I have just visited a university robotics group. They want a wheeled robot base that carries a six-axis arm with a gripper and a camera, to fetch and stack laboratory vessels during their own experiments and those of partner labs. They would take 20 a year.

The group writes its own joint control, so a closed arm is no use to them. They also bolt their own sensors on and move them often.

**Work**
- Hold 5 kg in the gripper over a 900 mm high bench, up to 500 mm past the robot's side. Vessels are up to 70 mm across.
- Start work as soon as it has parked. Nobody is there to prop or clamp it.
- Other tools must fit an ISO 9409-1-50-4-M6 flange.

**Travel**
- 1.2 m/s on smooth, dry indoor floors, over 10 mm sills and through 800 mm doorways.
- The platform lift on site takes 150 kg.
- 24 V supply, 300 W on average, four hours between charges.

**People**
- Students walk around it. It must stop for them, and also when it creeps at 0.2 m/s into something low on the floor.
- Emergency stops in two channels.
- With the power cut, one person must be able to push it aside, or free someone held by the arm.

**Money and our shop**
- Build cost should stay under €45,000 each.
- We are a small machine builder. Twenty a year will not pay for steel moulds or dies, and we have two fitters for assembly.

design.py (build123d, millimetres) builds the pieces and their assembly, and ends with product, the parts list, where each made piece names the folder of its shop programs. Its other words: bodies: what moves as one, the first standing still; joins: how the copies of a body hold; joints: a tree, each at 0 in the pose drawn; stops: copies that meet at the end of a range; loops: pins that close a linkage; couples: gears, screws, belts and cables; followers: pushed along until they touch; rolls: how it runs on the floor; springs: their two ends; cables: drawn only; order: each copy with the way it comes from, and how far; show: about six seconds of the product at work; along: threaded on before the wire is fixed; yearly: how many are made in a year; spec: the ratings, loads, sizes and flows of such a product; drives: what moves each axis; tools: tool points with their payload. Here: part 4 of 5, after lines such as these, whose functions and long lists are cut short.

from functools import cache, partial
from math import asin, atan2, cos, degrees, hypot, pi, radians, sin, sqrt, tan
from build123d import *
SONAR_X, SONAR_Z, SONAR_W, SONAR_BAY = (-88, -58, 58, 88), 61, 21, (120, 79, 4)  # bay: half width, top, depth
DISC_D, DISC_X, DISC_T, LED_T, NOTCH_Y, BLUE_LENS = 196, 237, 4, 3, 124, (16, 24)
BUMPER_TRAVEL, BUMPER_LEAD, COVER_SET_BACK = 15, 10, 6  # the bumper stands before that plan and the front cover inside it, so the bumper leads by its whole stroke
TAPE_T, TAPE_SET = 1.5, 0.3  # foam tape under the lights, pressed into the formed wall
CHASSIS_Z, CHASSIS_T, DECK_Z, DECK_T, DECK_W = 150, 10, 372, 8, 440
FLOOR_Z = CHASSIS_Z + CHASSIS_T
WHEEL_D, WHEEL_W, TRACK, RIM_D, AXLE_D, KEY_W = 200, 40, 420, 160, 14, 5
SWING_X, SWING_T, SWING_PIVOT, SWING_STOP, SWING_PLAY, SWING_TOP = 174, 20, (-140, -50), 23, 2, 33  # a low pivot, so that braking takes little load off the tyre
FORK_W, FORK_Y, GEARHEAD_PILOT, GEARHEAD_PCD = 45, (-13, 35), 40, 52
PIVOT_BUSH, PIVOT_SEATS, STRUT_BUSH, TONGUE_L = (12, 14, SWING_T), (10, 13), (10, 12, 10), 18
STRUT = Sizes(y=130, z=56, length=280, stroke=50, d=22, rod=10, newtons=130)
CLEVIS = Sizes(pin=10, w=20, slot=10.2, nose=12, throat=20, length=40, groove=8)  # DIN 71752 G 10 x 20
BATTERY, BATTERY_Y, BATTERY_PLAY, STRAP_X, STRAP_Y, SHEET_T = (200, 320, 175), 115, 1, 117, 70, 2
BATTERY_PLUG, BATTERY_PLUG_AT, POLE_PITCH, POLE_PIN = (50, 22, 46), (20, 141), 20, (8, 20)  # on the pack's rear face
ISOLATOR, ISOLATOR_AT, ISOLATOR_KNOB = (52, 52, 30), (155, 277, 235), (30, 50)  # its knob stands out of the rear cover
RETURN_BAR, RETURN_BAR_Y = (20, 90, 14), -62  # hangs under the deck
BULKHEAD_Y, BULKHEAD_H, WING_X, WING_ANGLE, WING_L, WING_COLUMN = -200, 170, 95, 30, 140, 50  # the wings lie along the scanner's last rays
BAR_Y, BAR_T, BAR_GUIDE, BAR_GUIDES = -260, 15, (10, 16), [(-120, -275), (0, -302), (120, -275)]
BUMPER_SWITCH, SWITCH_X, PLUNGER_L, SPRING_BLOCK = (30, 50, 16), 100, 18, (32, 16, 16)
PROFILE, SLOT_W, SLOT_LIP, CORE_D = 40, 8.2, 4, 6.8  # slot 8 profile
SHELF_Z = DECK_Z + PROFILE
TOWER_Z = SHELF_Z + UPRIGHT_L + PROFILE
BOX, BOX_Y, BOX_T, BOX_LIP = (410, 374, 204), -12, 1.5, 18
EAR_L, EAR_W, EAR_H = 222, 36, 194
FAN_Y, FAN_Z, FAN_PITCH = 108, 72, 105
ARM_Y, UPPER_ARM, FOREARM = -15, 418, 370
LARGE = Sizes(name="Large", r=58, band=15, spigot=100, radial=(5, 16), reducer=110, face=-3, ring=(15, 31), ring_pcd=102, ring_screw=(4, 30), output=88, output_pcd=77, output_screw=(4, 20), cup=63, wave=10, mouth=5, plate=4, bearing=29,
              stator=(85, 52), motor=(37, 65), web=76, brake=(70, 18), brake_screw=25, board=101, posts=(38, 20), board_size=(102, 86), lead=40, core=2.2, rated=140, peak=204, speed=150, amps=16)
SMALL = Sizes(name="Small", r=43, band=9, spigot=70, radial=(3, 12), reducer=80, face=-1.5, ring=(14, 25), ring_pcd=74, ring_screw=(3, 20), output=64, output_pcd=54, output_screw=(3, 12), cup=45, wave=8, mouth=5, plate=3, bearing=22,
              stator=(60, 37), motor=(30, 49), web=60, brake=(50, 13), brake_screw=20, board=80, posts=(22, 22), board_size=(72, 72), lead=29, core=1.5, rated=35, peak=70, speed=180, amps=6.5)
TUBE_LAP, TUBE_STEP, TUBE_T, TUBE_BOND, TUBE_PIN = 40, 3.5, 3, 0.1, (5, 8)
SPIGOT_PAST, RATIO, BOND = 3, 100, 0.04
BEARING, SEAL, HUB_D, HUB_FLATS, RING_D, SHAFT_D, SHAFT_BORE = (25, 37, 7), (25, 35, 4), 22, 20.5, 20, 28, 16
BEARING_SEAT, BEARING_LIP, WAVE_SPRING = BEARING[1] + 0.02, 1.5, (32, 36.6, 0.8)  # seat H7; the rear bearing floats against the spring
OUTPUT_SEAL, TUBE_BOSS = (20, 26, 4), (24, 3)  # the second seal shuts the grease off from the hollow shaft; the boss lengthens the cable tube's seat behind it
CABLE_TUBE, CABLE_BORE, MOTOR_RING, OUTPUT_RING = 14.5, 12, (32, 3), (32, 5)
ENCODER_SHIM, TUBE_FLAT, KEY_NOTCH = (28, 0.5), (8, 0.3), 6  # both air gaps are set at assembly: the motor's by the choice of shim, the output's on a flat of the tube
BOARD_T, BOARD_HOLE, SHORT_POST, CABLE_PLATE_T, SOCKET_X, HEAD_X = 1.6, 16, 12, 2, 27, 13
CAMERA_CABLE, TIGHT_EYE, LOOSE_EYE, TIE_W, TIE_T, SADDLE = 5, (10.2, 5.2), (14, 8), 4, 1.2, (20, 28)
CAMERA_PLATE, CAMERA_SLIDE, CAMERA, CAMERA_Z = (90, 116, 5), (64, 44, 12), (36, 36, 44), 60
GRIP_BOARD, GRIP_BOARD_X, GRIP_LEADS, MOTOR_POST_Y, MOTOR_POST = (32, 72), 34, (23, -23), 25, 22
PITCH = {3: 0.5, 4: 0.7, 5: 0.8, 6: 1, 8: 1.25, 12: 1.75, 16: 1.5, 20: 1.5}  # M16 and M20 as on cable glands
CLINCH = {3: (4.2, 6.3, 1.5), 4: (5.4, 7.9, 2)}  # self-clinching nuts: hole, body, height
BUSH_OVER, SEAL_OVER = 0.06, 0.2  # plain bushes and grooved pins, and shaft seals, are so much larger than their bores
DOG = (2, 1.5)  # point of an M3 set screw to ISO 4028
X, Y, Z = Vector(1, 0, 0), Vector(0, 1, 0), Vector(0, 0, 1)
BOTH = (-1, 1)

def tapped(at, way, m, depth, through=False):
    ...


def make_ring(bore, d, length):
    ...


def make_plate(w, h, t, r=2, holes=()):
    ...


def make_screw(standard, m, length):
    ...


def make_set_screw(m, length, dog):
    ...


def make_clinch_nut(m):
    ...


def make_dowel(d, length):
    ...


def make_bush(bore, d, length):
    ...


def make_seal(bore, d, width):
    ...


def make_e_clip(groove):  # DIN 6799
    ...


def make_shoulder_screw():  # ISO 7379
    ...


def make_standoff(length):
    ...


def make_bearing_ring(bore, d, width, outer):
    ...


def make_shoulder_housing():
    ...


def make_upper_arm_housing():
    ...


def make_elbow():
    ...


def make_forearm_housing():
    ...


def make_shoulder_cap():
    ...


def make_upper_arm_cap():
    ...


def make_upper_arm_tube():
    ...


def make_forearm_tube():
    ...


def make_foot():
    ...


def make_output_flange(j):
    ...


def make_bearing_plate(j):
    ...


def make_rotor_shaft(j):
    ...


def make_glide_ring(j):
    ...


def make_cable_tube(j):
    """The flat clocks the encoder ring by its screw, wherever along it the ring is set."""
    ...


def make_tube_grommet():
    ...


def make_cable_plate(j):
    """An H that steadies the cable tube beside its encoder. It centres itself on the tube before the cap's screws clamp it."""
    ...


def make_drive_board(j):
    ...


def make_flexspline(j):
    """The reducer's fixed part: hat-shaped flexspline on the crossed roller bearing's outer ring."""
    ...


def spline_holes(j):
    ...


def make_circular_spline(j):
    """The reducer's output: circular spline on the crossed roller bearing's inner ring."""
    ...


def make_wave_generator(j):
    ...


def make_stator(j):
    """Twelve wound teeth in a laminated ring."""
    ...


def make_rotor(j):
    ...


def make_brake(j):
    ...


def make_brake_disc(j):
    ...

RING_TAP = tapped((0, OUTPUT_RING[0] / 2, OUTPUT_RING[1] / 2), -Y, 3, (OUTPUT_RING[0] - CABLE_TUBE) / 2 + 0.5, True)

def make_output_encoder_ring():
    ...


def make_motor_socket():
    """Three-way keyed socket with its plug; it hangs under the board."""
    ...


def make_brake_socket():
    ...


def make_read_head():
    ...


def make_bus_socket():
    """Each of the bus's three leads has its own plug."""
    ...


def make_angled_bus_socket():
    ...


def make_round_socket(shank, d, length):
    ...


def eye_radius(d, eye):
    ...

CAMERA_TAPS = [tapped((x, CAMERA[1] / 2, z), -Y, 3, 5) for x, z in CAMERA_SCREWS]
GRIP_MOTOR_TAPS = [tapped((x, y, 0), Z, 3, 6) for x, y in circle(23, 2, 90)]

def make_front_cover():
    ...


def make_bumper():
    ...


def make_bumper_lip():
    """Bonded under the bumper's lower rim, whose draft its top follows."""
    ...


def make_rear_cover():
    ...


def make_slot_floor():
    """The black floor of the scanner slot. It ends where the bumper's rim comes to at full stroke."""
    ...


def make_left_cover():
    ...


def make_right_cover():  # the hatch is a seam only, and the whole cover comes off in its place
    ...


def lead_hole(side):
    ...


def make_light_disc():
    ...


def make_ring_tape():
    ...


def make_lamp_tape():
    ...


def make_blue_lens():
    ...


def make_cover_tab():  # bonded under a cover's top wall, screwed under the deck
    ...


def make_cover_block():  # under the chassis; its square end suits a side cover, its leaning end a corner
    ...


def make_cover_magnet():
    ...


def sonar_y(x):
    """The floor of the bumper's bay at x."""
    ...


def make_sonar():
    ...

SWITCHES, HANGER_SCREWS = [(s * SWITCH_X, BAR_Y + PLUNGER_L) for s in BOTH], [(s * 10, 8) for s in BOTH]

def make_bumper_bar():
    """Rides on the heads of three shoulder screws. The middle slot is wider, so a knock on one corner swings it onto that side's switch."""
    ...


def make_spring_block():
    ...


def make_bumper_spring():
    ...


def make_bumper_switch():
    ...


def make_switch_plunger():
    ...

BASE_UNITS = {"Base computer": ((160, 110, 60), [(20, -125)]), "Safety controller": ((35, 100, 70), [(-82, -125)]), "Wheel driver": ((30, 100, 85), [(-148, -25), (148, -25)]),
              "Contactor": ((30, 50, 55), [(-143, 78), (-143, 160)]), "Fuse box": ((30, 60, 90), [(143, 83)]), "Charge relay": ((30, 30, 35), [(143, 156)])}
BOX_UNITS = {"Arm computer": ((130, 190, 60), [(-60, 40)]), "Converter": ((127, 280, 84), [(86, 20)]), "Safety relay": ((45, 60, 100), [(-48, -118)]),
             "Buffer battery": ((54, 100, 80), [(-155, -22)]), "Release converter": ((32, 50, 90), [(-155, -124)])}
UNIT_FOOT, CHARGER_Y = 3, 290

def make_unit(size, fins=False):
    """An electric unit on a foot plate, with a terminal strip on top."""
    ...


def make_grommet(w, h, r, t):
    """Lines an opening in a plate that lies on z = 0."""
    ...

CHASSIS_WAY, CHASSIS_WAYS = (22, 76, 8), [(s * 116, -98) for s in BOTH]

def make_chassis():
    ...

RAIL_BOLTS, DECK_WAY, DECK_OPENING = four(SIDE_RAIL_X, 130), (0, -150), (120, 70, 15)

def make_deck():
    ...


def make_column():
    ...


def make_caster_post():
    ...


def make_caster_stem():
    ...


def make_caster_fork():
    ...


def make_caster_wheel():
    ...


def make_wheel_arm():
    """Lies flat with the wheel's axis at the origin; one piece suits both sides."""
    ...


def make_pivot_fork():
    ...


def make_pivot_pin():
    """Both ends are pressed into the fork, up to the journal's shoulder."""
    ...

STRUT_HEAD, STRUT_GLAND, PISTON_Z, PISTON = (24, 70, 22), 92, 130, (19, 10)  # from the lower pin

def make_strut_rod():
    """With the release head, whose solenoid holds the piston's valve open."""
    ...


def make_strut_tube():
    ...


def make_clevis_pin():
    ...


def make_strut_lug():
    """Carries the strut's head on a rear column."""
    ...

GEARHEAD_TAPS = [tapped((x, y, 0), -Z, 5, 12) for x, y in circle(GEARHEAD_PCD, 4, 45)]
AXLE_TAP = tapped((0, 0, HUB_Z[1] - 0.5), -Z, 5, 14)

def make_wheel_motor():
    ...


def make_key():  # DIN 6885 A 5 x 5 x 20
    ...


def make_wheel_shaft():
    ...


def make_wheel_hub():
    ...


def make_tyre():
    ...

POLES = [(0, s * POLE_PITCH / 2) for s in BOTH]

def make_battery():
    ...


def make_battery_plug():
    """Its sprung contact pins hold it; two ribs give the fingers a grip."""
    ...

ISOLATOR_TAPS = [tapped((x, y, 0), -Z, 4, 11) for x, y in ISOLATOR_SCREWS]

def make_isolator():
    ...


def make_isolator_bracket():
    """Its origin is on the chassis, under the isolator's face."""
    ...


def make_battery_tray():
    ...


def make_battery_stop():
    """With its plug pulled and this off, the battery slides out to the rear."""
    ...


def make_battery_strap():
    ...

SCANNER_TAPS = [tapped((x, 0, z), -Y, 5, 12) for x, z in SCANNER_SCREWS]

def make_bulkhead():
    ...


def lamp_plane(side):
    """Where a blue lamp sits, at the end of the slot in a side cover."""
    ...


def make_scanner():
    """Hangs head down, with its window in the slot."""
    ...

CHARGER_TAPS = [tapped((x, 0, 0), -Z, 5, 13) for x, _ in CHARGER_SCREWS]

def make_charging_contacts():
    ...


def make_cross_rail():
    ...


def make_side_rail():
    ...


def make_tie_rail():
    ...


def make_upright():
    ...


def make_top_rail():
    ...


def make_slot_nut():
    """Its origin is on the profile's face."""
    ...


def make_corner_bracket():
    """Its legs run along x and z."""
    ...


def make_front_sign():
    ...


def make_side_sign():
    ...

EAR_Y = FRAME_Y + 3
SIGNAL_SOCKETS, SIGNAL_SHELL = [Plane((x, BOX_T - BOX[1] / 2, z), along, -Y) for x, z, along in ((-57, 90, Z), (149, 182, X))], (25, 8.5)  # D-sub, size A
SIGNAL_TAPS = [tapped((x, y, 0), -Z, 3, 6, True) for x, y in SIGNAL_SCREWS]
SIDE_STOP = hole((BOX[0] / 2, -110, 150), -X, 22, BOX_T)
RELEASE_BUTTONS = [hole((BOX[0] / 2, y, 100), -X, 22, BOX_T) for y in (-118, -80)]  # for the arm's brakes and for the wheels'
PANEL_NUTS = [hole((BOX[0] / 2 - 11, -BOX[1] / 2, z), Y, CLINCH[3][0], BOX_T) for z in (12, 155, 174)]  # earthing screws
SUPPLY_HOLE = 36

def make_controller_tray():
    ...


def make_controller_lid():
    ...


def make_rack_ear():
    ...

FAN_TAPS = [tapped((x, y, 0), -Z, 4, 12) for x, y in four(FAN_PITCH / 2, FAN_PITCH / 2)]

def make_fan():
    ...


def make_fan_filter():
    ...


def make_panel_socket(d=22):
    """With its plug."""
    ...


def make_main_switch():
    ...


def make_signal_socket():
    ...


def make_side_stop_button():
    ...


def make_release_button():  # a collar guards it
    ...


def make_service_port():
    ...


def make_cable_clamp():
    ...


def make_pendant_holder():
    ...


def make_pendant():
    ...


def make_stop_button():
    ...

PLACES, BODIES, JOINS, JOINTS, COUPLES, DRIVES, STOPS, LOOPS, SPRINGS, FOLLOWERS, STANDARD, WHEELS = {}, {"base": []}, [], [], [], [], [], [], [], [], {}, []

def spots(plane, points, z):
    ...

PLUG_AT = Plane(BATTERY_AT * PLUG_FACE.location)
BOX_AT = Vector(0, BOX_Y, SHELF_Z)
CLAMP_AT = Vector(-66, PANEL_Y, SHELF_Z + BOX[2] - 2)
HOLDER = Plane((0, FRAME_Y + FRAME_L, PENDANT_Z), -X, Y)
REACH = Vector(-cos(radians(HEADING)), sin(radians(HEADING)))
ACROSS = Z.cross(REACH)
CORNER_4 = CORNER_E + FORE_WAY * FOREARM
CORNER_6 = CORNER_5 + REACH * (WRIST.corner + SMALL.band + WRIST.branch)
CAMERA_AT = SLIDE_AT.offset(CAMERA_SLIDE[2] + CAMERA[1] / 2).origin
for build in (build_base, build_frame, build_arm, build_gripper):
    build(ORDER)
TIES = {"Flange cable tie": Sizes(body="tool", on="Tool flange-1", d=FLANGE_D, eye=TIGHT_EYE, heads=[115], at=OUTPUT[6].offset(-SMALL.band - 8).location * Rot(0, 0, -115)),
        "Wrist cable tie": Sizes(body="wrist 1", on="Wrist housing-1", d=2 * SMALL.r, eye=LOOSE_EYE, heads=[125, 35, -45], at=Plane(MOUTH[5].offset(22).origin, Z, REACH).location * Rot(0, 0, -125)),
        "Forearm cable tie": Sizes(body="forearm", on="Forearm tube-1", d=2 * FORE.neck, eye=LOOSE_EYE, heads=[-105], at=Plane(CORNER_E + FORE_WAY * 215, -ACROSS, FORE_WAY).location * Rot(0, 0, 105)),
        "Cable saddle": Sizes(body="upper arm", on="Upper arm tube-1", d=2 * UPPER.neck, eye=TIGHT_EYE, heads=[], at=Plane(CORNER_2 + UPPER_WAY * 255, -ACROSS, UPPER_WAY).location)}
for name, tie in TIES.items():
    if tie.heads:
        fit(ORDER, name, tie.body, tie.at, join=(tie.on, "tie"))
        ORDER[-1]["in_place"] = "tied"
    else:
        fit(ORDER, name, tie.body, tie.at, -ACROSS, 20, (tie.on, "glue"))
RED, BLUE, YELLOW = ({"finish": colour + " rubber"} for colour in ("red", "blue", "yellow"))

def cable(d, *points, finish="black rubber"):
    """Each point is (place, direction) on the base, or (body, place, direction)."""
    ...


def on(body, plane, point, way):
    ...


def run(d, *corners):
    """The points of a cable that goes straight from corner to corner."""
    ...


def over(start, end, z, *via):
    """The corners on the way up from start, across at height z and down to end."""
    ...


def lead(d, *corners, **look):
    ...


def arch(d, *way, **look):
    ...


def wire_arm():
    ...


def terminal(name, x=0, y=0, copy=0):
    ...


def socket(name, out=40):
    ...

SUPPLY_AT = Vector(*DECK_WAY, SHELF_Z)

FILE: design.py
def wire_base():
    under, way, alley = CHASSIS_Z - 10, CHASSIS_WAYS[1][0], 14  # under the chassis the leads pass between the two motors, clear of their stroke
    minus, isolator = lambda x: Vector(x, RETURN_BAR_Y, DECK_Z - DECK_T - RETURN_BAR[2] - 8), lambda x, y: Vector(ISOLATOR_AT) + (x, y, ISOLATOR[1] / 2)
    computer, safety, fuse, relay, driver, contactor = (partial(terminal, name) for name in ("Base computer", "Safety controller", "Fuse box", "Charge relay", "Wheel driver", "Contactor"))

    # Power
    plus, back = spots(PLUG_AT, POLES, BATTERY_PLUG[0])
    lead(9, plus, plus + X * 25, isolator(-15, -9) + Z * (plus.Z - isolator(0, 0).Z), isolator(-15, -9), **RED)
    lead(9, back, *((x, y, back.Z) for x, y in ((114, back.Y), (114, RETURN_BAR_Y), (36, RETURN_BAR_Y))), minus(36))
    arch(9, isolator(-3, -23), fuse(-4, 21), 330, **RED)
    arch(9, isolator(13, -12), contactor(0, 15, 1), 352, **RED)
    arch(9, contactor(0, 10), contactor(0, -14, 1), 255, **RED)
    arch(9, contactor(0, -15), fuse(-6, -21), 352, **RED)
    arch(9, fuse(6, -9), SUPPLY_AT + (7, 0, -40), 335, (149, -100), **RED)
    arch(9, minus(-7), SUPPLY_AT + (-7, 0, -40), 312)
    arch(5, fuse(-7, 2), driver(0, 38), 344, **RED)
    arch(5, fuse(7, 2), driver(0, 38, 1), 292, (188, 70), (188, 25), **RED)
    arch(4, fuse(-8, 10), computer(36), 284, (108, 93), (108, -55), **RED)
    arch(4, minus(6), computer(-17), 298)
    arch(5, computer(18), SUPPLY_AT + (0, -9, -40), 322)
    arch(4, computer(-74, -3), safety(-6, -43), 262)

    # Charging
    from_contacts = lambda x, y: [(x, CHARGER_Y - 12, under), (x, y, under)]
    lead(6, *from_contacts(8, -68), *over((way, -68, under), relay(-4, -7), 228, (way, 118)), **RED)
    arch(6, relay(6, 6), fuse(8, 12), 280, **RED)
    lead(6, *from_contacts(-8, -68), *over((-way, -68, under), minus(-36), 250))
    lead(3, *from_contacts(0, -77), *over((way, -77, under), computer(44), 246, (96, -84)))
    arch(3, relay(-7, 6), computer(28), 240, (106, 135), (106, -56))

    # Stop chain
    for x, end in ((-5, safety(0, -30)), (5, computer(-5))):
        lead(5, (x, BULKHEAD_Y - SHEET_T, FLOOR_Z + 120), (x, -192, FLOOR_Z + 120), (end.X, end.Y, FLOOR_Z + 120), end, **YELLOW)
    arch(4, safety(8, -14), SUPPLY_AT + (0, 9, -40), 335, **YELLOW)
    for copy, s in enumerate(BOTH):
        arch(4, safety(6 * s, 43), contactor(9, -3 + 4 * copy, copy), 262 + 6 * copy, (-107, -52), (-107, 70 + 85 * copy), **YELLOW)
        arch(3, safety(8 * s, 30), driver(-8 * s, -40, copy), 274, **YELLOW)
        back = Vector(s * SWITCH_X, SWITCHES[0][1] + BUMPER_SWITCH[1], under)
        lead(4, back, back + Y * 25, *over((s * way, -128, under), safety(8 * s, 0), 268), **YELLOW)
        solenoid = Vector(s * (SWING_X - STRUT_HEAD[0] / 2), STRUT.y - 45, STRUT.z + CLEVIS.length + STRUT_HEAD[2] / 2)
        fixed = run(3, (s * alley, 50, 116), (s * alley, -107, 116), *over((s * way, -107, 116), safety(8 * s, 15), 304))
        cable(3, (("left" if s > 0 else "right") + " strut rod", solenoid, -s * X), ((s * 75, solenoid.Y + 35, 108), -s * X), *fixed, **YELLOW)
        arch(3, SUPPLY_AT + (8 * s, 9, -40), driver(8 * s, -32, copy), 328)

    # Wheels, lights and sonars
    for copy, s in enumerate(BOTH):
        arm, wing, inlet = "left arm" if s > 0 else "right arm", lamp_plane(s), lambda k: computer(s * (52 + 3.5 * k), 3)
        cable(7, (arm, (s * 52, -39, WHEEL_D / 2), -Y), *run(7, (s * 80, -98, 106), *over((s * way, -98, 106), driver(4 * s, -22, copy), 290))[1:], finish="orange rubber")
        arch(5, minus(s * 22), driver(-6 * s, 5, copy), 298, (s * 100, -73))
        arch(4, computer(s * 50, -3), driver(6 * s, -42, copy), 279, (s * 100, -135), (s * 150, -110), **BLUE)
        ring = lead_hole(s).at + s * X * (TAPE_T - TAPE_SET)
        lead(3, ring, ring - s * X * 35, (s * 202, -110, 258), (s * 104, -142, 258), inlet(6) + Z * 30, inlet(6))
        for k, colour in enumerate(("black rubber", "red rubber")):
            lamp = wing.offset(TAPE_T + LED_T / 2).origin + (-s * BLUE_LENS[0] / 2, 0, 3 - 6 * k)
            lead(1.6, lamp, *over((s * (190 - 3 * k), lamp.Y, lamp.Z), inlet(4 + k), 252 - 3 * k, (s * 106, -141)), finish=colour)
        for k, x in enumerate(SONAR_X[2:]):
            back, lane, z = sonar_y(x) + 16.5, s * (way - 4 + 8 * k), under - 12 - 5 * k
            nose = back - BUMPER_LEAD
            front = run(2.5, (s * x, nose, SONAR_Z), (s * x, nose + 10, SONAR_Z), (s * x, back + 10, 120), (s * x, -180, 120), *over((lane, -116, 120), inlet(2 + k), 243 + 3 * k))
            cable(2.5, *(("bumper", *p) for p in front[:3]), *front[3:])
            lead(2.5, (s * x, -back, SONAR_Z), (s * x, -back - 10, SONAR_Z), (s * x, -back - 10, z), (s * x, 200, z), (s * alley, 100, z), (s * alley, -86, z), *over((lane, -86, z), inlet(k), 250 + 4 * k, (s * 98, -90)))


def wire_controller():
    inside, supply = lambda name: socket(name, -16), lambda x, y: SUPPLY_AT + (x, y, 16)
    computer, converter, relay, buffer, release = (partial(terminal, name) for name in BOX_UNITS)
    drop = lambda d, start, end, reach=18, **look: lead(d, start, start + Y * reach, (end.X, end.Y, start.Z), end, **look)
    arch(9, supply(-4, 8), converter(-25, 3), 535, **RED)
    arch(9, supply(8, 2), converter(-5, -3), 548)
    arch(4, relay(4, -20), supply(-12, -4), 545, **YELLOW)
    arch(5, supply(-12, 5), buffer(12, -40), 552, (-12, -80), **RED)
    arch(5, buffer(12, -25), computer(56), 530, **RED)
    arch(4, buffer(-12, -40), release(-6, 14), 535, **RED)
    for h, source, load in zip(RELEASE_BUTTONS, (release(6, 4), buffer(0, -44)), (relay(14, 18), supply(-4, -8))):
        back = BOX_AT + h.at - X * 16
        for y, end, z in ((4, source, 607), (-4, load, 603)):
            lead(3, back + Y * y, *over(back + (-18, y, 0), end, z), **RED)
    earth = BOX_AT + PANEL_NUTS[1].at + Y * 6
    lead(3, earth, earth + Y * 15, (converter(45).X, converter().Y, earth.Z), converter(45), finish="green rubber")
    for k, colour in zip(BOTH, ("black rubber", "red rubber")):
        fan = BOX_AT + (12 - BOX[0] / 2, FAN_Y - 60, FAN_Z + 40 + 2 * k)
        cable(1.6, (fan, -Y), (fan + (20, -85, 0), (1, -1, 0)), (computer(2 * k - 54), -Z), finish=colour)
    drop(7, inside("Arm socket"), converter(20), 12, **RED)
    arch(3, converter(-45), relay(14, 8), 560, **RED)
    drop(3, inside("Arm socket") - X * 6, relay(14, -6), **RED)
    drop(4, inside("Pendant socket"), relay(-14, -15), **YELLOW)
    button = BOX_AT + SIDE_STOP.at - X * 16
    lead(4, button, button - X * 20, (130, -105, 580), (relay().X, -105, 580), relay(0, 25), **YELLOW)
    lead(4, inside("Main switch"), inside("Main switch") + Y * 20, (4, -163, inside("Main switch").Z), supply(4, -13))
    signal = [BOX_AT + plane.offset(-6).origin for plane in SIGNAL_SOCKETS]
    for start, x in ((inside("Service port"), -35), (inside("Pendant socket") - X * 5, -25), (inside("Arm socket") + Z * 6, 45), (signal[1], 35)):
        drop(4, start, computer(x), 92, **BLUE)
    for start, x, look in ((inside("Network socket"), -45, BLUE), (signal[0], -12, BLUE), (inside("Camera socket") - X * 3, 10, BLUE), (inside("Camera socket") + X * 3, 22, RED)):
        lead(4, start, *over(start + Y * 15, computer(x), 590 + 0.4 * x), **look)


def coil(centre, radii, heights):
    """Turns of cable that lie on the controller, anticlockwise from its left side."""
    return [((centre[0] - r * cos(a), centre[1] - 0.9 * r * sin(a), z), (sin(a), -cos(a), 0)) for r, z in zip(radii, heights) for a in (0, pi / 2, pi, 1.5 * pi)]


SERVICE_LOOP = [((60, 32, -75), (0, -0.3, -1)), ((84, 20, -160), (1, -0.4, 0)), ((108, 8, -125), Z), ((106, 4, 10), Z), ((75, 2, 42), -X), ((52, 0, -80), (0.3, 0, -1))]  # from the saddle


def wire_outside():
    lid = SHELF_Z + BOX[2]
    cable(11, ((0, ARM_Y, TOWER_Z - 28), -Z), ((5, -70, 668), -Y), *coil((125, -70), (135, 150, 128, 146, 132), (lid + 52, lid + 42, lid + 31, lid + 19, lid + 7))[1:], ((20, -120, lid + 7), (0.5, -1, 0)), ((205, -205, lid + 7), (1, -0.2, -0.1)),
          ((355, -230, 521), (0.6, 0, -0.8)), ((392, -230, 425), -Z), ((335, -230, 357), -X), ((205, -262, 405), (-1, -0.3, 0.7)), ((110, -305, 490), (-0.6, -0.2, 1)), ((70, -285, 560), (-0.2, 1, 0.5)), (socket("Arm socket"), Y))
    cable(7, ("pendant", HOLDER.from_local_coords((-153, -20, 24)), X), ((205, 200, lid + 22), -Y), ((130, 60, lid + 26), -X), *coil((135, -60), (108, 165), (lid + 26, lid + 13)), ((10, -110, lid + 6), -Y), ((25, -215, lid + 6), (0.2, -1, 0)),
          ((45, -315, 540), (0.2, -0.2, -1)), ((90, -326, 420), -Z), ((78, -338, 368), (-0.7, -0.3, -1)), ((-8, -358, 349), -X), ((-82, -334, 368), (-0.6, 0.3, 1)), ((-93, -318, 420), (0, 0.4, 1)), ((-90, -288, 515), (0, 0.3, 1)), (socket("Pendant socket"), Y))
    cable(9, (socket("Network socket"), -Y), ((-88, -270, 524), (0.3, 0, 1)), (CLAMP_AT + (0, -12, -20), Z), (CLAMP_AT + (0, -12, 40), Z), ((-42, -190, 690), (1, 0.7, 0)), ((10, -175, 645), (1, 0, -0.5)), ((55, -215, 635), -Y), ((-2, -262, 520), -Z),
          ((-30, -210, 425), -Z), ((-32, -190, 396), (0, 1, -0.8)), ((-30, -170, 360), -Z), (terminal("Base computer", -38), -Z), finish="#3fae5a rubber")
    cable(1.2, (socket("Network socket", 22) - Z * 11, -Z), ((-135, -290, 458), (-0.3, -1, -0.2)), ((EAR_W / 2 - BOX[0] / 2, EAR_Y + SHEET_T / 2, SHELF_Z + 12), (-0.3, -1, -0.3)), finish="grey rubber")  # earths the plug's shell
    for s in BOTH:
        flange, wrist, forearm, saddle = (on(t.body, Plane(t.at), (eye_radius(t.d, t.eye), s * CAMERA_CABLE / 2, 0), way) for t, way in zip(TIES.values(), ((0.1, 0, 1), (0.3, -0.35, -1), -Z, -Z)))
        # The service loop hangs behind the upper arm and pays out 300 mm to elbow and wrist
        loop = [on("upper arm", Plane(TIES["Cable saddle"].at), (x, y + s * CAMERA_CABLE / 2, z), way) for (x, y, z), way in SERVICE_LOOP]
        cable(CAMERA_CABLE, ("tool", CAMERA_AT + (8 * s, 0, CAMERA[2] / 2 + 18), Z), flange, ("wrist 2", CORNER_6 + ACROSS * 48 - REACH * 41 - Z * (2.6 * s + 12), -REACH),
              wrist, ("forearm", CORNER_4 + ACROSS * (60 + 3 * s) - Z * 64, -REACH), forearm, ("forearm", forearm[1] + ACROSS * 22 - REACH * (88 + 4 * s) - Z * (46 - 4 * s), ACROSS * 0.5 - REACH * 1.3 - Z * 1.2),
              *loop[:-1], saddle, loop[-1], ((3 * s - 45, 62, 930), -Z), ((3 * s, 85, TOWER_Z), -Z), ((3 * s + 35, 40, lid + 64), (1, -1, 0)), ((150, 3 * s - 160, lid + 64), (1, -1, 0)),
              ((250, 3 * s - 228, 600), (0.5, -0.4, -1)), ((280, 3 * s - 262, 548), (0, -0.7, -1)),
              ((212, -314, 500 + 3 * s), -X), ((175, -278, 498 + 3 * s), Y), (socket("Camera socket") + Z * 3 * s, Y))


# Supply rails; black leads come back to the return bar. The battery hangs on one two-pole plug, and all that it feeds lies behind the isolator
#   24 V, 100 A fuse in the battery, 25 mm2: plug, isolator, two contactors in series, fuse box; from there 30 A and 6 mm2 to each wheel driver (25 A peak), 63 A through the supply socket to the converter (55 A)
#   24 V, 10 A fuse: isolator, fuse box, base computer, which feeds safety controller with both struts, scanner, sonars and lamps and, through the supply socket, safety relay and buffer battery
#   24 V, 10 A from the buffer battery: pendant, arm computer with fan and camera, release converter (48 V, 2 A). It bridges a flat battery for 45 minutes, and goes off with the main switch, all but the output to the wheels' release button
#   24 V, 30 A fuse: charging contacts, charge relay, fuse box, battery; the relay closes only while the contacts' sensor finds the dock, so the pads are dead elsewhere
#   48 V, limited to 25 A, 4 mm2: converter, arm socket, foot socket, then from drive board to drive board; it feeds the motors' bridges only (16 A and 6.5 A peak)
#   48 V stop rail, 3 A fuse, 0.5 mm2: converter, two contacts of the safety relay in series, then beside the CAN pair to each board's brake, gate drivers and logic, and from J6 to tool socket and gripper board
# Drivers and inputs
#   wheel motor, its encoder and brake: wheel driver, by one hybrid cable; both drivers hang on the base computer's CAN
#   joint motor and brake: that joint's drive board, by keyed plugs; both encoder heads are soldered to that board
#   gripper motor, its encoder and brake: gripper board, which makes its own 24 V and ends the CAN
#   camera: one outside cable for 24 V and trigger, one for Ethernet, to the camera socket and the arm computer
#   main switch: supply socket, base computer, which switches on all that it feeds
#   scanner and both bumper switches: safety controller, which stops both wheel drivers and takes their torque off by two channels
#   solenoids of both struts (0.4 A each): safety controller. The struts are locked without current and are freed only for travel, with the arm folded over the deck
#   stop buttons on pendant and controller: safety relay, and through the supply socket the safety controller. The arm ramps down for 0.5 s at most, then the stop rail opens; the wheels for 0.8 s,
#   then both contactors open. All nine brakes close whatever the processors do. A contactor whose mirror contact stays open bars the restart
#   release buttons, which work only while held and leave the contactors open: the wheels' puts 24 V from the buffer's live output on both wheel brakes, through the supply socket and the drivers' release terminals.
#   The arm's puts the release converter on the stop rail; the joint chosen on the pendant shorts its windings and opens its brake, and the button on each drive board opens it without the processor
# Limits that the controllers keep on this base
#   arm: it works only with wheels braked and struts locked. Tool point and elbow go 1 m/s at most, so J1 to J3 have their full speed with the arm drawn in and 50 deg/s at full stretch. Poses that load J2 above 140 N m are refused. Under the group's own joint control nothing keeps these two limits yet
#   base: 1 m/s2 in starts and bends, 2 m/s2 in stops. The scanner's field reaches 1 m past the frame's front rail at full speed; the bumper is for what lies under the scan, and stops a creep of 0.2 m/s within its stroke only if the wheels begin to brake within 15 ms of its switches: the stroke has still to grow by the delay measured
for wire in (wire_base, wire_controller, wire_arm, wire_outside):
    wire()


# ================================================================ list of pieces
ALU, CAST, STEEL, SHEET = "aluminium 6061-T6", "aluminium A356", "alloy steel 42CrMo4", "steel DC01"
GREY, ORANGE, WHITE, BLACK, SILVER = "#45443f paint", "#ec5a14 paint", "#e9ece8 plastic", "#1b1b1d paint", "aluminium"


def made(material, finish, *names):
    return {name: {"folder": name.lower().replace(" ", "_"), "material": material, "finish": finish} for name in names}


def bought(what, finish, grams, taps=(), material="steel", **more):
    threads = [{"male": False, "d": h.d, "pitch": PITCH[h.d], "from": list(h.at), "to": list(h.at + h.way * h.depth)} for h in taps] + more.pop("threads", [])
    return {"bought": what, "finish": finish, "material": material, "grams": grams, **({"threads": threads} if threads else {}), **more}


def thread(male, d, pitch, z0, z1):
    return {"male": male, "d": d, "pitch": pitch, "from": [0, 0, z0], "to": [0, 0, z1]}


def joint_pieces(j, size, watts, holding, grams):
    n, reducer = j.name + " ", f"strain wave reducer size {size}, {RATIO}:1, hat type with crossed roller bearing"
    motor, brake = f"frameless brushless motor {j.stator[0]} mm 48 V {watts} W", f"spring-applied brake {j.brake[0]} mm 48 V {holding} N m"
    return {**made(ALU, SILVER, n + "output flange", n + "bearing plate"), **made(STEEL, "steel", n + "rotor shaft"),
            **made("stainless steel 304", "stainless steel", n + "cable tube"), **made("acetal (POM)", "black plastic", n + "glide ring", n + "cable plate"), **made("rubber NBR", "black rubber", n + "band"), **made("FR4", "green plastic", n + "drive board"),
            n + "flexspline": bought(reducer, "steel", grams[0]), n + "circular spline": bought(reducer, "steel", grams[1], spline_holes(j)), n + "wave generator": bought(reducer, "steel", grams[2]),
            n + "stator": bought(motor, "copper", grams[3]), n + "rotor": bought(motor, "blackened steel", grams[4]), n + "brake": bought(brake, "blackened steel", grams[5]), n + "brake disc": bought(brake, "steel", grams[6])}


WHEEL_MOTOR = "servo gear motor 24 V 200 W, planetary 20:1, with encoder and brake"
GRIP_MOTOR = "brushed gear motor 24 V 12 W, planetary 53:1, with encoder and spring-applied brake that holds 3 N m at the output"
CASTER = "swivel castor 75 mm with M12 stem, 80 kg"
LIMIT_SWITCH = "limit switch 24 V 2 A with overtravel plunger, return spring and two positive-opening contacts, open after 2 of 15 mm"
GAS_SPRING = f"rigid-locking gas spring {STRUT.rod}/{STRUT.d}, stroke {STRUT.stroke}, {STRUT.newtons} N, holds 1500 N, with two clevises and release actuator 24 V 10 W"
EYE = "industrial GigE camera 24 V 3 W, C mount, with plugs"
TEACH = "teach pendant 24 V 12 W with two-channel emergency stop"
PIECES = {
    **made("ABS", WHITE, "Front cover", "Bumper", "Rear cover", "Front sign", "Side sign"),
    **made("ABS", "#b9bebd plastic", "Left cover", "Right cover"),
    **made("ABS", "black plastic", "Cover tab", "Cover block", "Slot floor", "Bumper lip"),
    **made("acrylic", "white plastic", "Light disc"),
    **made("acrylic", "#2a46ff plastic", "Blue lens"),
    **made("mild steel S235", BLACK, "Chassis plate"),
    **made(SHEET, BLACK, "Bulkhead", "Battery tray", "Battery stop", "Battery strap", "Isolator bracket", "Controller tray", "Controller lid", "Rack ear", "Pendant holder"),
    **made(ALU, SILVER, "Deck", "Column", "Caster post", "Spring block", "Wheel arm", "Pivot fork", "Strut lug", "Wheel hub", "Tool flange", "Tool adapter", "Gripper top", "Gripper body", "Cheek", "Camera plate", "Camera slide", "Jaw cover", "Motor plate", "Finger"),
    **made("aluminium 6063-T6", SILVER, "Cross rail", "Side rail", "Tie rail", "Upright", "Top rail"),
    **made("acetal (POM)", "black plastic", "Bumper bar"),
    **made("spring steel", "steel", "Bumper spring"),
    **made(STEEL, "steel", "Jaw", "Pinion", "Pivot pin"),
    **made("foam", "grey rubber", "Ring tape", "Lamp tape"),
    **made("silicone", "grey rubber", "Finger pad"),
    **made("FR4", "green plastic", "Gripper board"),
    **made(ALU, GREY, "Foot", "Upper arm tube"),
    **made(ALU, ORANGE, "Forearm tube"),
    **made(CAST, GREY, "Shoulder housing", "Upper arm housing"),
    **made(CAST, ORANGE, "Elbow", "Forearm housing", "Wrist housing"),
    **made("PA12", GREY, "Shoulder cap", "Upper arm cap"),
    **made("PA12", ORANGE, "Forearm cap", "Wrist cap"),
    **joint_pieces(LARGE, 25, 500, 2, (520, 690, 230, 640, 260, 380, 50)),
    **joint_pieces(SMALL, 17, 150, 0.6, (230, 310, 90, 230, 60, 130, 30)),
    **STANDARD,
    **{f"Standoff {n}": bought(f"hexagon spacer M3 x {n}, male-female", "brass", n / 5, [tapped((0, 0, n), -Z, 3, 7)], "brass", threads=[thread(True, 3, 0.5, 0, -6)]) for n in (SHORT_POST, 20, MOTOR_POST, 25)},
    **{f"Dowel {size}": {"bought": f"ISO2338 {size}"} for size in ("3x6", "3x8", "6x12")},
    **{f"Bearing {ring} ring": {"bought": "BEARING 6805"} for ring in ("inner", "outer")},
    **{f"Pinion bearing {ring} ring": {"bought": "BEARING 686"} for ring in ("inner", "outer")},
    "Stop pin": bought("hardened dowel pin ISO 8734, 8 x 45", "steel", 18, material="bearing steel 100Cr6"),
    **{f"Clinch nut M{m}": {"bought": f"CLINCH M{m}"} for m in CLINCH},
    "Dog screw M3x8": bought("set screw with dog point ISO 4028, M3 x 8", "blackened steel", 0.3, threads=[thread(True, 3, PITCH[3], 0, DOG[1] - 8)]),
    **{f"{name} pin": bought("grooved pin DIN 1473, 5 x 8", paint, 1.2) for name, paint in (("Upper arm", GREY), ("Forearm", ORANGE))},
    "Tube grommet": bought("sleeve grommet for a 12 bore", "black rubber", 0.4, material="rubber EPDM"),
    "Wave spring": bought("wave spring washer for a 37 bearing, 2.5 high when free, 85 N at 0.8", "steel", 1, material="spring steel"),
    "Cover magnet": bought("neodymium pot magnet 20 x 7 with M5 stud, 120 N", "zinc steel", 16, threads=[thread(True, 5, PITCH[5], 0, -10)]),
    **{f"{name} grommet": bought(f"edge protection strip for {t} mm plate", "black rubber", t + 2, material="rubber EPDM") for name, t in (("Chassis", CHASSIS_T), ("Deck", DECK_T))},
    "Strut tube": bought(GAS_SPRING, BLACK, 290),
    "Strut rod": bought(GAS_SPRING, "steel", 330),
    "Strut bush": bought("plain bearing bush 10 x 12 x 10", "bronze", 3, material="bronze"),
    "Clevis pin": bought("hardened clevis pin 10 with head and groove, for DIN 71752", "zinc steel", 17),
    "Clevis clip": {"bought": f"DIN6799 {CLEVIS.groove}"},
    "Shoulder screw": bought("shoulder screw ISO 7379, 10 x 16, M8", "blackened steel", 24, threads=[thread(True, 8, PITCH[8], -BAR_GUIDE[1], -BAR_GUIDE[1] - 13)]),
    "Bumper switch": bought(LIMIT_SWITCH, "yellow plastic", 70, material="PA6"),
    "Switch plunger": bought(LIMIT_SWITCH, "steel", 8),
    "Key": bought("parallel key DIN 6885 A 5x5x20", "steel", 4),
    "Axle washer": bought("shaft end washer 5.3 x 22 x 2", "zinc steel", 6),
    "Pivot bush": bought("plain bearing bush 12 x 14 x 20", "bronze", 7, material="bronze"),
    "Pinion bush": bought("plain bearing bush 6 x 8 x 4", "bronze", 0.7, material="bronze"),
    "Shaft seal": bought("radial shaft seal 25 x 35 x 4", "black rubber", 4, material="rubber NBR"),
    "Output seal": bought("radial shaft seal 20 x 26 x 4", "black rubber", 2, material="rubber NBR"),
    "Encoder shim": bought("shim ring DIN 988, 20 x 28, 0.5 from a set of 0.1 to 1", "steel", 1),
    "Wheel motor": bought(WHEEL_MOTOR, BLACK, 2300, GEARHEAD_TAPS),
    "Wheel shaft": bought(WHEEL_MOTOR, "steel", 110, [AXLE_TAP]),
    "Tyre": bought("polyurethane tyre 200 x 40 on a 160 steel band, for bonding", "dark grey rubber", 850),
    "Caster stem": bought(CASTER, "zinc steel", 110, threads=[thread(True, 12, 1.75, 0, 20)]),
    "Caster fork": bought(CASTER, "zinc steel", 210),
    "Caster wheel": bought(CASTER, "grey plastic", 130, material="PA6"),
    "Battery": bought("LiFePO4 battery pack 24 V 60 Ah with protection board, thermistor, 100 A fuse and socket", "dark blue plastic", 18000, material="ABS"),
    "Battery plug": bought("keyed two-pole battery plug 24 V 120 A for 25 mm2", "red plastic", 110, material="brass"),
    "Isolator": bought("battery isolator switch 24 V 150 A, lockable", "red plastic", 190, ISOLATOR_TAPS, "PA6-GF30"),
    "Return bar": bought("covered bus bar terminal 150 A with six studs", "black plastic", 130, material="PA6"),
    "Buffer battery": bought("DC UPS module 24 V 10 A with 60 Wh LiFePO4 battery, protection board, thermistor, fuse, remote off and one fused output that stays live", "dark blue plastic", 850, material="ABS"),
    "Release converter": bought("DC converter 24 V to 48 V 100 W with current limit and output diode", SILVER, 220, material="aluminium"),
    "Release button": bought("guarded momentary push button 22 mm 48 V 3 A", "blue plastic", 30, material="PA6"),
    "Laser scanner": bought("safety laser scanner 24 V 8 W, 270 degrees", BLACK, 1200, SCANNER_TAPS, "aluminium"),
    "Sonar": bought("ultrasonic range sensor 40 kHz 5 V", "black plastic", 8, material="ABS"),
    "Light ring": bought("LED ring light 24 V 3 W, blue", "#4a5cff plastic", 40, material="PC"),
    "Blue lamp": bought("LED module 24 V 1 W, blue", "black plastic", 5, material="PC"),
    "Charging contacts": bought("charging contact block 24 V 30 A with a sensor for the dock's coded magnet", "black plastic", 350, CHARGER_TAPS, "PA6"),
    "Base computer": bought("navigation computer 24 V 30 W with gyro", SILVER, 1800, material="aluminium"),
    "Wheel driver": bought("servo driver 24 V 25 A peak with brake output, terminal for brake release and two-channel safe torque off", BLACK, 350, material="aluminium"),
    "Contactor": bought("DC contactor 24 V 150 A with mirror contact", "grey plastic", 200, material="PA6"),
    "Fuse box": bought("fuse box 24 V with two buses: 63 A arm and 2 x 30 A wheels; 30 A charge and 10 A logic", "black plastic", 220, material="PA6"),
    "Charge relay": bought("DC relay 24 V 40 A, normally open", "black plastic", 60, material="PA6"),
    "Safety controller": bought("safety controller 24 V 4 W with two-channel inputs, delayed outputs and contactor monitoring", "yellow plastic", 300, material="PA6"),
    "Arm computer": bought("arm control computer 24 V 45 W with CAN and Ethernet", SILVER, 2000, material="aluminium"),
    "Converter": bought("DC converter 24 V to 48 V 2400 W with soft start, current limit and brake chopper", SILVER, 3800, material="aluminium"),
    "Safety relay": bought("two-channel safety relay 24 V with instant and delayed contacts and a 3 A fuse", "yellow plastic", 250, material="PA6"),
    "Fan": bought("fan 120 x 25, 24 V 3 W", "black plastic", 150, FAN_TAPS, "PBT"),
    "Fan filter": bought("filter guard for a 120 fan", "black plastic", 70, material="ABS"),
    "Main switch": bought("rotary panel switch 22 mm 24 V 10 A", "#3c1418 plastic", 30, material="PA6"),
    "Service port": bought("USB service port 16 mm with spring flap", "zinc steel", 25, material="PA6"),
    "Network socket": bought("panel socket 22 mm with plug, RJ45", "zinc steel", 40, material="PA6"),
    **{f"{name} socket": bought(f"panel socket 22 mm with plug, {rating}", "black plastic", 40, material="PA6")
       for name, rating in (("Arm", "48 V 25 A, 48 V 3 A and CAN"), ("Pendant", "12 poles"), ("Camera", "24 V, Ethernet and trigger"))},
    "Supply socket": bought(f"panel socket {SUPPLY_HOLE} mm with plug, 24 V 100 A and 12 poles of 10 A", "black plastic", 160, material="PA6"),
    "Teach pendant": bought(TEACH, "#26262a plastic", 1700, material="PC-ABS"),
    "Stop button": bought(TEACH, "red plastic", 30, material="PA6"),
    "Side stop button": bought("two-channel emergency stop button 22 mm 24 V", "red plastic", 45, material="PA6"),
    "Signal socket": bought("D-sub socket, 15 poles, with dust cap", "black plastic", 12, SIGNAL_TAPS, "brass"),
    "Corner bracket": bought("die-cast corner bracket for 40 profile, slot 8", "#8f9294 paint", 40, material="aluminium"),
    "Slot nut": bought("sliding T-slot nut M8 for slot 8", "zinc steel", 13, [tapped((0, 0, -SLOT_LIP), -Z, 8, 7)]),
    "Motor encoder ring": bought("absolute magnetic encoder ring 20 x 32", "blackened steel", 10),
    "Output encoder ring": bought("absolute magnetic encoder ring 32 on a hub, bore 14.5", "blackened steel", 15, [RING_TAP]),
    "Motor encoder head": bought("absolute encoder read head 3.3 V", "black plastic", 1, material="copper"),
    "Output encoder head": bought("absolute encoder read head 3.3 V", "black plastic", 1, material="copper"),
    **{name: bought(f"{kind} board socket 48 V with three keyed plugs: two single poles of 30 A, four poles of 3 A", "black plastic", 5, material="brass") for name, kind in (("Bus socket", "upright"), ("Angled bus socket", "angled"))},
    "Motor socket": bought("keyed three-way board socket with plug, 4 mm pitch, 30 A", "yellow plastic", 3, material="brass"),
    "Brake socket": bought("keyed two-way angled board socket with plug, 2.5 mm pitch, 3 A", "white plastic", 0.5, material="brass"),
    "Foot socket": bought("round socket M20 x 1.5 with plug, 48 V 25 A, 48 V 3 A and CAN", "steel", 70, material="brass", threads=[thread(True, 20, PITCH[20], 0, -10)]),
    "Cable clamp": bought("self-adhesive cable clamp for 9 mm", "dark grey plastic", 20, material="PA6"),
    "Tool socket": bought("screw-in sensor socket M16 x 1.5 with cap, 48 V 4 A and CAN", "steel", 22, material="brass", threads=[thread(True, 16, PITCH[16], 0, -10)]),
    **{f"{name} cable tie": bought("double-loop cable tie 4 mm", colour, 2, material="PA6") for name, colour in (("Forearm", "black plastic"), ("Wrist", "black plastic"), ("Flange", "#8fcf8a plastic"))},
    "Cable saddle": bought("bonded cable clamp for two 5 mm cables", "white plastic", 3, material="PA6"),
    "Gripper motor": bought(GRIP_MOTOR, "steel", 150, GRIP_MOTOR_TAPS),
    "Gripper motor shaft": bought(GRIP_MOTOR, "steel", 6),
    "Coupling": bought("elastomer jaw coupling 16 x 20 with clamp hubs, bores 6, 4 N m peak", SILVER, 9, material="aluminium"),
    "Camera": bought(EYE, "#2c62b0 paint", 90, CAMERA_TAPS, "aluminium", threads=[thread(False, 25.4, 0.794, -CAMERA[2] / 2, 5 - CAMERA[2] / 2)]),
    "Camera plug": bought(EYE, "blackened steel", 10),
    "Lens": bought("C mount lens 12 mm", BLACK, 60, material="aluminium", threads=[thread(True, 25.4, 0.794, 0, 4)]),
}


def copies(name, piece):
    return [at * piece for at in PLACES[name]]


if __name__ == "__main__":
    assembly = Compound(children=[
        *copies("Chassis plate", make_chassis()),  # Chassis plate
        *copies("Chassis grommet", make_grommet(*CHASSIS_WAY, CHASSIS_T)),  # Chassis grommet
        *copies("Column", make_column()),  # Column
        *copies("Cap screw M12x30", make_screw("ISO4762", 12, 30)),  # Cap screw M12x30
        *copies("Caster post", make_caster_post()),  # Caster post
        *copies("Wheel arm", make_wheel_arm()),  # Wheel arm
        *copies("Pivot bush", make_bush(*PIVOT_BUSH)),  # Pivot bush
        *copies("Pivot fork", make_pivot_fork()),  # Pivot fork
        *copies("Pivot pin", make_pivot_pin()),  # Pivot pin
        *copies("Stop pin", make_dowel(8, FORK_W)),  # Stop pin
        *copies("Wheel motor", make_wheel_motor()),  # Wheel motor
        *copies("Wheel shaft", make_wheel_shaft()),  # Wheel shaft
        *copies("Cap screw M5x30", make_screw("ISO4762", 5, 30)),  # Cap screw M5x30
        *copies("Key", make_key()),  # Key
        *copies("Wheel hub", make_wheel_hub()),  # Wheel hub
        *copies("Tyre", make_tyre()),  # Tyre
        *copies("Axle washer", make_ring(5.3, 22, 2)),  # Axle washer
        *copies("Cap screw M5x12", make_screw("ISO4762", 5, 12)),  # Cap screw M5x12
        *copies("Strut lug", make_strut_lug()),  # Strut lug
        *copies("Strut bush", make_bush(*STRUT_BUSH)),  # Strut bush
        *copies("Cap screw M5x25", make_screw("ISO4762", 5, 25)),  # Cap screw M5x25
        *copies("Strut tube", make_strut_tube()),  # Strut tube
        *copies("Strut rod", make_strut_rod()),  # Strut rod
        *copies("Cap screw M5x20", make_screw("ISO4762", 5, 20)),  # Cap screw M5x20
        *copies("Clevis pin", make_clevis_pin()),  # Clevis pin
        *copies("Clevis clip", make_e_clip(CLEVIS.groove)),  # Clevis clip
        *copies("Caster stem", make_caster_stem()),  # Caster stem
        *copies("Caster fork", make_caster_fork()),  # Caster fork
        *copies("Caster wheel", make_caster_wheel()),  # Caster wheel
        *copies("Charging contacts", make_charging_contacts()),  # Charging contacts
        *copies("Countersunk screw M5x16", make_screw("ISO10642", 5, 16)),  # Countersunk screw M5x16
        *copies("Base computer", make_unit(BASE_UNITS["Base computer"][0], fins=True)),  # Base computer
        *copies("Cap screw M3x8", make_screw("ISO4762", 3, 8)),  # Cap screw M3x8
        *copies("Wheel driver", make_unit(BASE_UNITS["Wheel driver"][0])),  # Wheel driver
        *copies("Contactor", make_unit(BASE_UNITS["Contactor"][0])),  # Contactor
        *copies("Fuse box", make_unit(BASE_UNITS["Fuse box"][0])),  # Fuse box
        *copies("Charge relay", make_unit(BASE_UNITS["Charge relay"][0])),  # Charge relay
        *copies("Safety controller", make_unit(BASE_UNITS["Safety controller"][0])),  # Safety controller
        *copies("Battery tray", make_battery_tray()),  # Battery tray
        *copies("Battery strap", make_battery_strap()),  # Battery strap
        *copies("Cap screw M5x10", make_screw("ISO4762", 5, 10)),  # Cap screw M5x10
        *copies("Bumper", make_bumper()),  # Bumper
        *copies("Bumper lip", make_bumper_lip()),  # Bumper lip
        *copies("Cover block", make_cover_block()),  # Cover block
        *copies("Sonar", make_sonar()),  # Sonar
        *copies("Bumper bar", make_bumper_bar()),  # Bumper bar
        *copies("Countersunk screw M5x25", make_screw("ISO10642", 5, 25)),  # Countersunk screw M5x25
        *copies("Spring block", make_spring_block()),  # Spring block
        *copies("Bumper switch", make_bumper_switch()),  # Bumper switch
        *copies("Switch plunger", make_switch_plunger()),  # Switch plunger
        *copies("Bumper spring", make_bumper_spring()),  # Bumper spring
        *copies("Shoulder screw", make_shoulder_screw()),  # Shoulder screw
        *copies("Bulkhead", make_bulkhead()),  # Bulkhead
        *copies("Laser scanner", make_scanner()),  # Laser scanner
        *copies("Slot floor", make_slot_floor()),  # Slot floor
        *copies("Isolator bracket", make_isolator_bracket()),  # Isolator bracket
        *copies("Isolator", make_isolator()),  # Isolator
        *copies("Return bar", make_unit(RETURN_BAR)),  # Return bar
        *copies("Deck", make_deck()),  # Deck
        *copies("Deck grommet", make_grommet(*DECK_OPENING, DECK_T)),  # Deck grommet
        *copies("Countersunk screw M8x25", make_screw("ISO10642", 8, 25)),  # Countersunk screw M8x25
        *copies("Battery", make_battery()),  # Battery
        *copies("Battery plug", make_battery_plug()),  # Battery plug
        *copies("Battery stop", make_battery_stop()),  # Battery stop
        *copies("Cap screw M5x8", make_screw("ISO4762", 5, 8)),  # Cap screw M5x8
        *copies("Rear cover", make_rear_cover()),  # Rear cover
        *copies("Cover tab", make_cover_tab()),  # Cover tab
        *copies("Cover magnet", make_cover_magnet()),  # Cover magnet
        *copies("Front cover", make_front_cover()),  # Front cover
        *copies("Left cover", make_left_cover()),  # Left cover
        *copies("Ring tape", make_ring_tape()),  # Ring tape
        *copies("Light ring", make_ring(DISC_D - 40, DISC_D, LED_T)),  # Light ring
        *copies("Light disc", make_light_disc()),  # Light disc
        *copies("Lamp tape", make_lamp_tape()),  # Lamp tape
        *copies("Blue lamp", make_plate(*BLUE_LENS, LED_T)),  # Blue lamp
        *copies("Blue lens", make_blue_lens()),  # Blue lens
        *copies("Right cover", make_right_cover()),  # Right cover
        *copies("Countersunk screw M5x20", make_screw("ISO10642", 5, 20)),  # Countersunk screw M5x20
        *copies("Tie rail", make_tie_rail()),  # Tie rail
        *copies("Button screw M8x20", make_screw("ISO7380", 8, 20)),  # Button screw M8x20
        *copies("Side rail", make_side_rail()),  # Side rail
        *copies("Slot nut", make_slot_nut()),  # Slot nut
        *copies("Cross rail", make_cross_rail()),  # Cross rail
        *copies("Corner bracket", make_corner_bracket()),  # Corner bracket
        *copies("Upright", make_upright()),  # Upright
        *copies("Button screw M8x16", make_screw("ISO7380", 8, 16)),  # Button screw M8x16
        *copies("Cap screw M8x40", make_screw("ISO4762", 8, 40)),  # Cap screw M8x40
        *copies("Cap screw M8x35", make_screw("ISO4762", 8, 35)),  # Cap screw M8x35
        *copies("Top rail", make_top_rail()),  # Top rail
        *copies("Controller tray", make_controller_tray()),  # Controller tray
        *copies("Clinch nut M3", make_clinch_nut(3)),  # Clinch nut M3
        *copies("Arm computer", make_unit(BOX_UNITS["Arm computer"][0], fins=True)),  # Arm computer
        *copies("Cap screw M3x6", make_screw("ISO4762", 3, 6)),  # Cap screw M3x6

        *copies("Converter", make_unit(BOX_UNITS["Converter"][0])),  # Converter
        *copies("Safety relay", make_unit(BOX_UNITS["Safety relay"][0])),  # Safety relay
        *copies("Buffer battery", make_unit(BOX_UNITS["Buffer battery"][0])),  # Buffer battery
        *copies("Release converter", make_unit(BOX_UNITS["Release converter"][0])),  # Release converter
        *copies("Release button", make_release_button()),  # Release button
        *copies("Supply socket", make_panel_socket(SUPPLY_HOLE)),  # Supply socket
        *copies("Fan", make_fan()),  # Fan
        *copies("Fan filter", make_fan_filter()),  # Fan filter
        *copies("Cap screw M4x20", make_screw("ISO4762", 4, 20)),  # Cap screw M4x20
        *copies("Controller lid", make_controller_lid()),  # Controller lid
        *copies("Network socket", make_panel_socket()),  # Network socket
        *copies("Arm socket", make_panel_socket()),  # Arm socket
        *copies("Main switch", make_main_switch()),  # Main switch
        *copies("Pendant socket", make_panel_socket()),  # Pendant socket
        *copies("Camera socket", make_panel_socket()),  # Camera socket
        *copies("Service port", make_service_port()),  # Service port
        *copies("Signal socket", make_signal_socket()),  # Signal socket
        *copies("Side stop button", make_side_stop_button()),  # Side stop button
        *copies("Cable clamp", make_cable_clamp()),  # Cable clamp
        *copies("Button screw M3x6", make_screw("ISO7380", 3, 6)),  # Button screw M3x6
        *copies("Rack ear", make_rack_ear()),  # Rack ear
        *copies("Button screw M8x12", make_screw("ISO7380", 8, 12)),  # Button screw M8x12
        *copies("Side sign", make_side_sign()),  # Side sign
        *copies("Front sign", make_front_sign()),  # Front sign
        *copies("Teach pendant", make_pendant()),  # Teach pendant
        *copies("Stop button", make_stop_button()),  # Stop button
        *copies("Pendant holder", make_pendant_holder()),  # Pendant holder
        *copies("Foot", make_foot()),  # Foot
        *copies("Foot socket", make_round_socket(20, 30, 30)),  # Foot socket
        *copies("Cap screw M8x20", make_screw("ISO4762", 8, 20)),  # Cap screw M8x20
        *copies("Shoulder housing", make_shoulder_housing()),  # Shoulder housing
        *copies("Large rotor shaft", make_rotor_shaft(LARGE)),  # Large rotor shaft
        *copies("Large rotor", make_rotor(LARGE)),  # Large rotor
        *copies("Wave spring", make_ring(*WAVE_SPRING)),  # Wave spring
        *copies("Bearing outer ring", make_bearing_ring(*BEARING, outer=True)),  # Bearing outer ring
        *copies("Bearing inner ring", make_bearing_ring(*BEARING, outer=False)),  # Bearing inner ring
        *copies("Large stator", make_stator(LARGE)),  # Large stator
        *copies("Large bearing plate", make_bearing_plate(LARGE)),  # Large bearing plate
        *copies("Shaft seal", make_seal(*SEAL)),  # Shaft seal
        *copies("Output seal", make_seal(*OUTPUT_SEAL)),  # Output seal
        *copies("Large flexspline", make_flexspline(LARGE)),  # Large flexspline
        *copies("Large circular spline", make_circular_spline(LARGE)),  # Large circular spline
        *copies("Large wave generator", make_wave_generator(LARGE)),  # Large wave generator
        *copies("Cap screw M4x30", make_screw("ISO4762", 4, 30)),  # Cap screw M4x30
        *copies("Large glide ring", make_glide_ring(LARGE)),  # Large glide ring
        *copies("Large output flange", make_output_flange(LARGE)),  # Large output flange
        *copies("Large cable tube", make_cable_tube(LARGE)),  # Large cable tube
        *copies("Dowel 3x8", make_dowel(3, 8)),  # Dowel 3x8
        *copies("Tube grommet", make_tube_grommet()),  # Tube grommet
        *copies("Cap screw M4x25", make_screw("ISO4762", 4, 25)),  # Cap screw M4x25
        *copies("Large brake", make_brake(LARGE)),  # Large brake
        *copies("Large brake disc", make_brake_disc(LARGE)),  # Large brake disc
        *copies("Cap screw M3x25", make_screw("ISO4762", 3, 25)),  # Cap screw M3x25
        *copies("Motor encoder ring", make_ring(RING_D + BOND, *MOTOR_RING)),  # Motor encoder ring
        *copies("Encoder shim", make_ring(RING_D + 0.1, *ENCODER_SHIM)),  # Encoder shim
        *copies("Standoff 25", make_standoff(25)),  # Standoff 25
        *copies("Large drive board", make_drive_board(LARGE)),  # Large drive board
        *copies("Motor encoder head", make_read_head()),  # Motor encoder head
        *copies("Output encoder head", make_read_head()),  # Output encoder head
        *copies("Motor socket", make_motor_socket()),  # Motor socket
        *copies("Brake socket", make_brake_socket()),  # Brake socket
        *copies("Angled bus socket", make_angled_bus_socket()),  # Angled bus socket
        *copies("Bus socket", make_bus_socket()),  # Bus socket
        *copies("Standoff 12", make_standoff(12)),  # Standoff 12
        *copies("Output encoder ring", make_output_encoder_ring()),  # Output encoder ring
        *copies("Dog screw M3x8", make_set_screw(3, 8, DOG)),  # Dog screw M3x8
        *copies("Large cable plate", make_cable_plate(LARGE)),  # Large cable plate
        *copies("Shoulder cap", make_shoulder_cap()),  # Shoulder cap
        *copies("Cap screw M3x10", make_screw("ISO4762", 3, 10)),  # Cap screw M3x10
        *copies("Upper arm housing", make_upper_arm_housing()),  # Upper arm housing
        *copies("Upper arm tube", make_upper_arm_tube()),  # Upper arm tube
        *copies("Upper arm pin", make_dowel(TUBE_PIN[0] + BUSH_OVER, TUBE_PIN[1])),  # Upper arm pin
        *copies("Upper arm cap", make_upper_arm_cap()),  # Upper arm cap
        *copies("Elbow", make_elbow()),  # Elbow
        *copies("Forearm tube", make_forearm_tube()),  # Forearm tube
        *copies("Forearm pin", make_dowel(TUBE_PIN[0] + BUSH_OVER, TUBE_PIN[1])),  # Forearm pin
        *copies("Forearm housing", make_forearm_housing()),  # Forearm housing
        *copies("Small rotor shaft", make_rotor_shaft(SMALL)),  # Small rotor shaft
        *copies("Small rotor", make_rotor(SMALL)),  # Small rotor
        *copies("Small stator", make_stator(SMALL)),  # Small stator
        *copies("Small bearing plate", make_bearing_plate(SMALL)),  # Small bearing plate
        *copies("Small flexspline", make_flexspline(SMALL)),  # Small flexspline
        *copies("Small circular spline", make_circular_spline(SMALL)),  # Small circular spline
        *copies("Small wave generator", make_wave_generator(SMALL)),  # Small wave generator
        *copies("Cap screw M3x20", make_screw("ISO4762", 3, 20)),  # Cap screw M3x20
        *copies("Small glide ring", make_glide_ring(SMALL)),  # Small glide ring
        *copies("Small output flange", make_output_flange(SMALL)),  # Small output flange
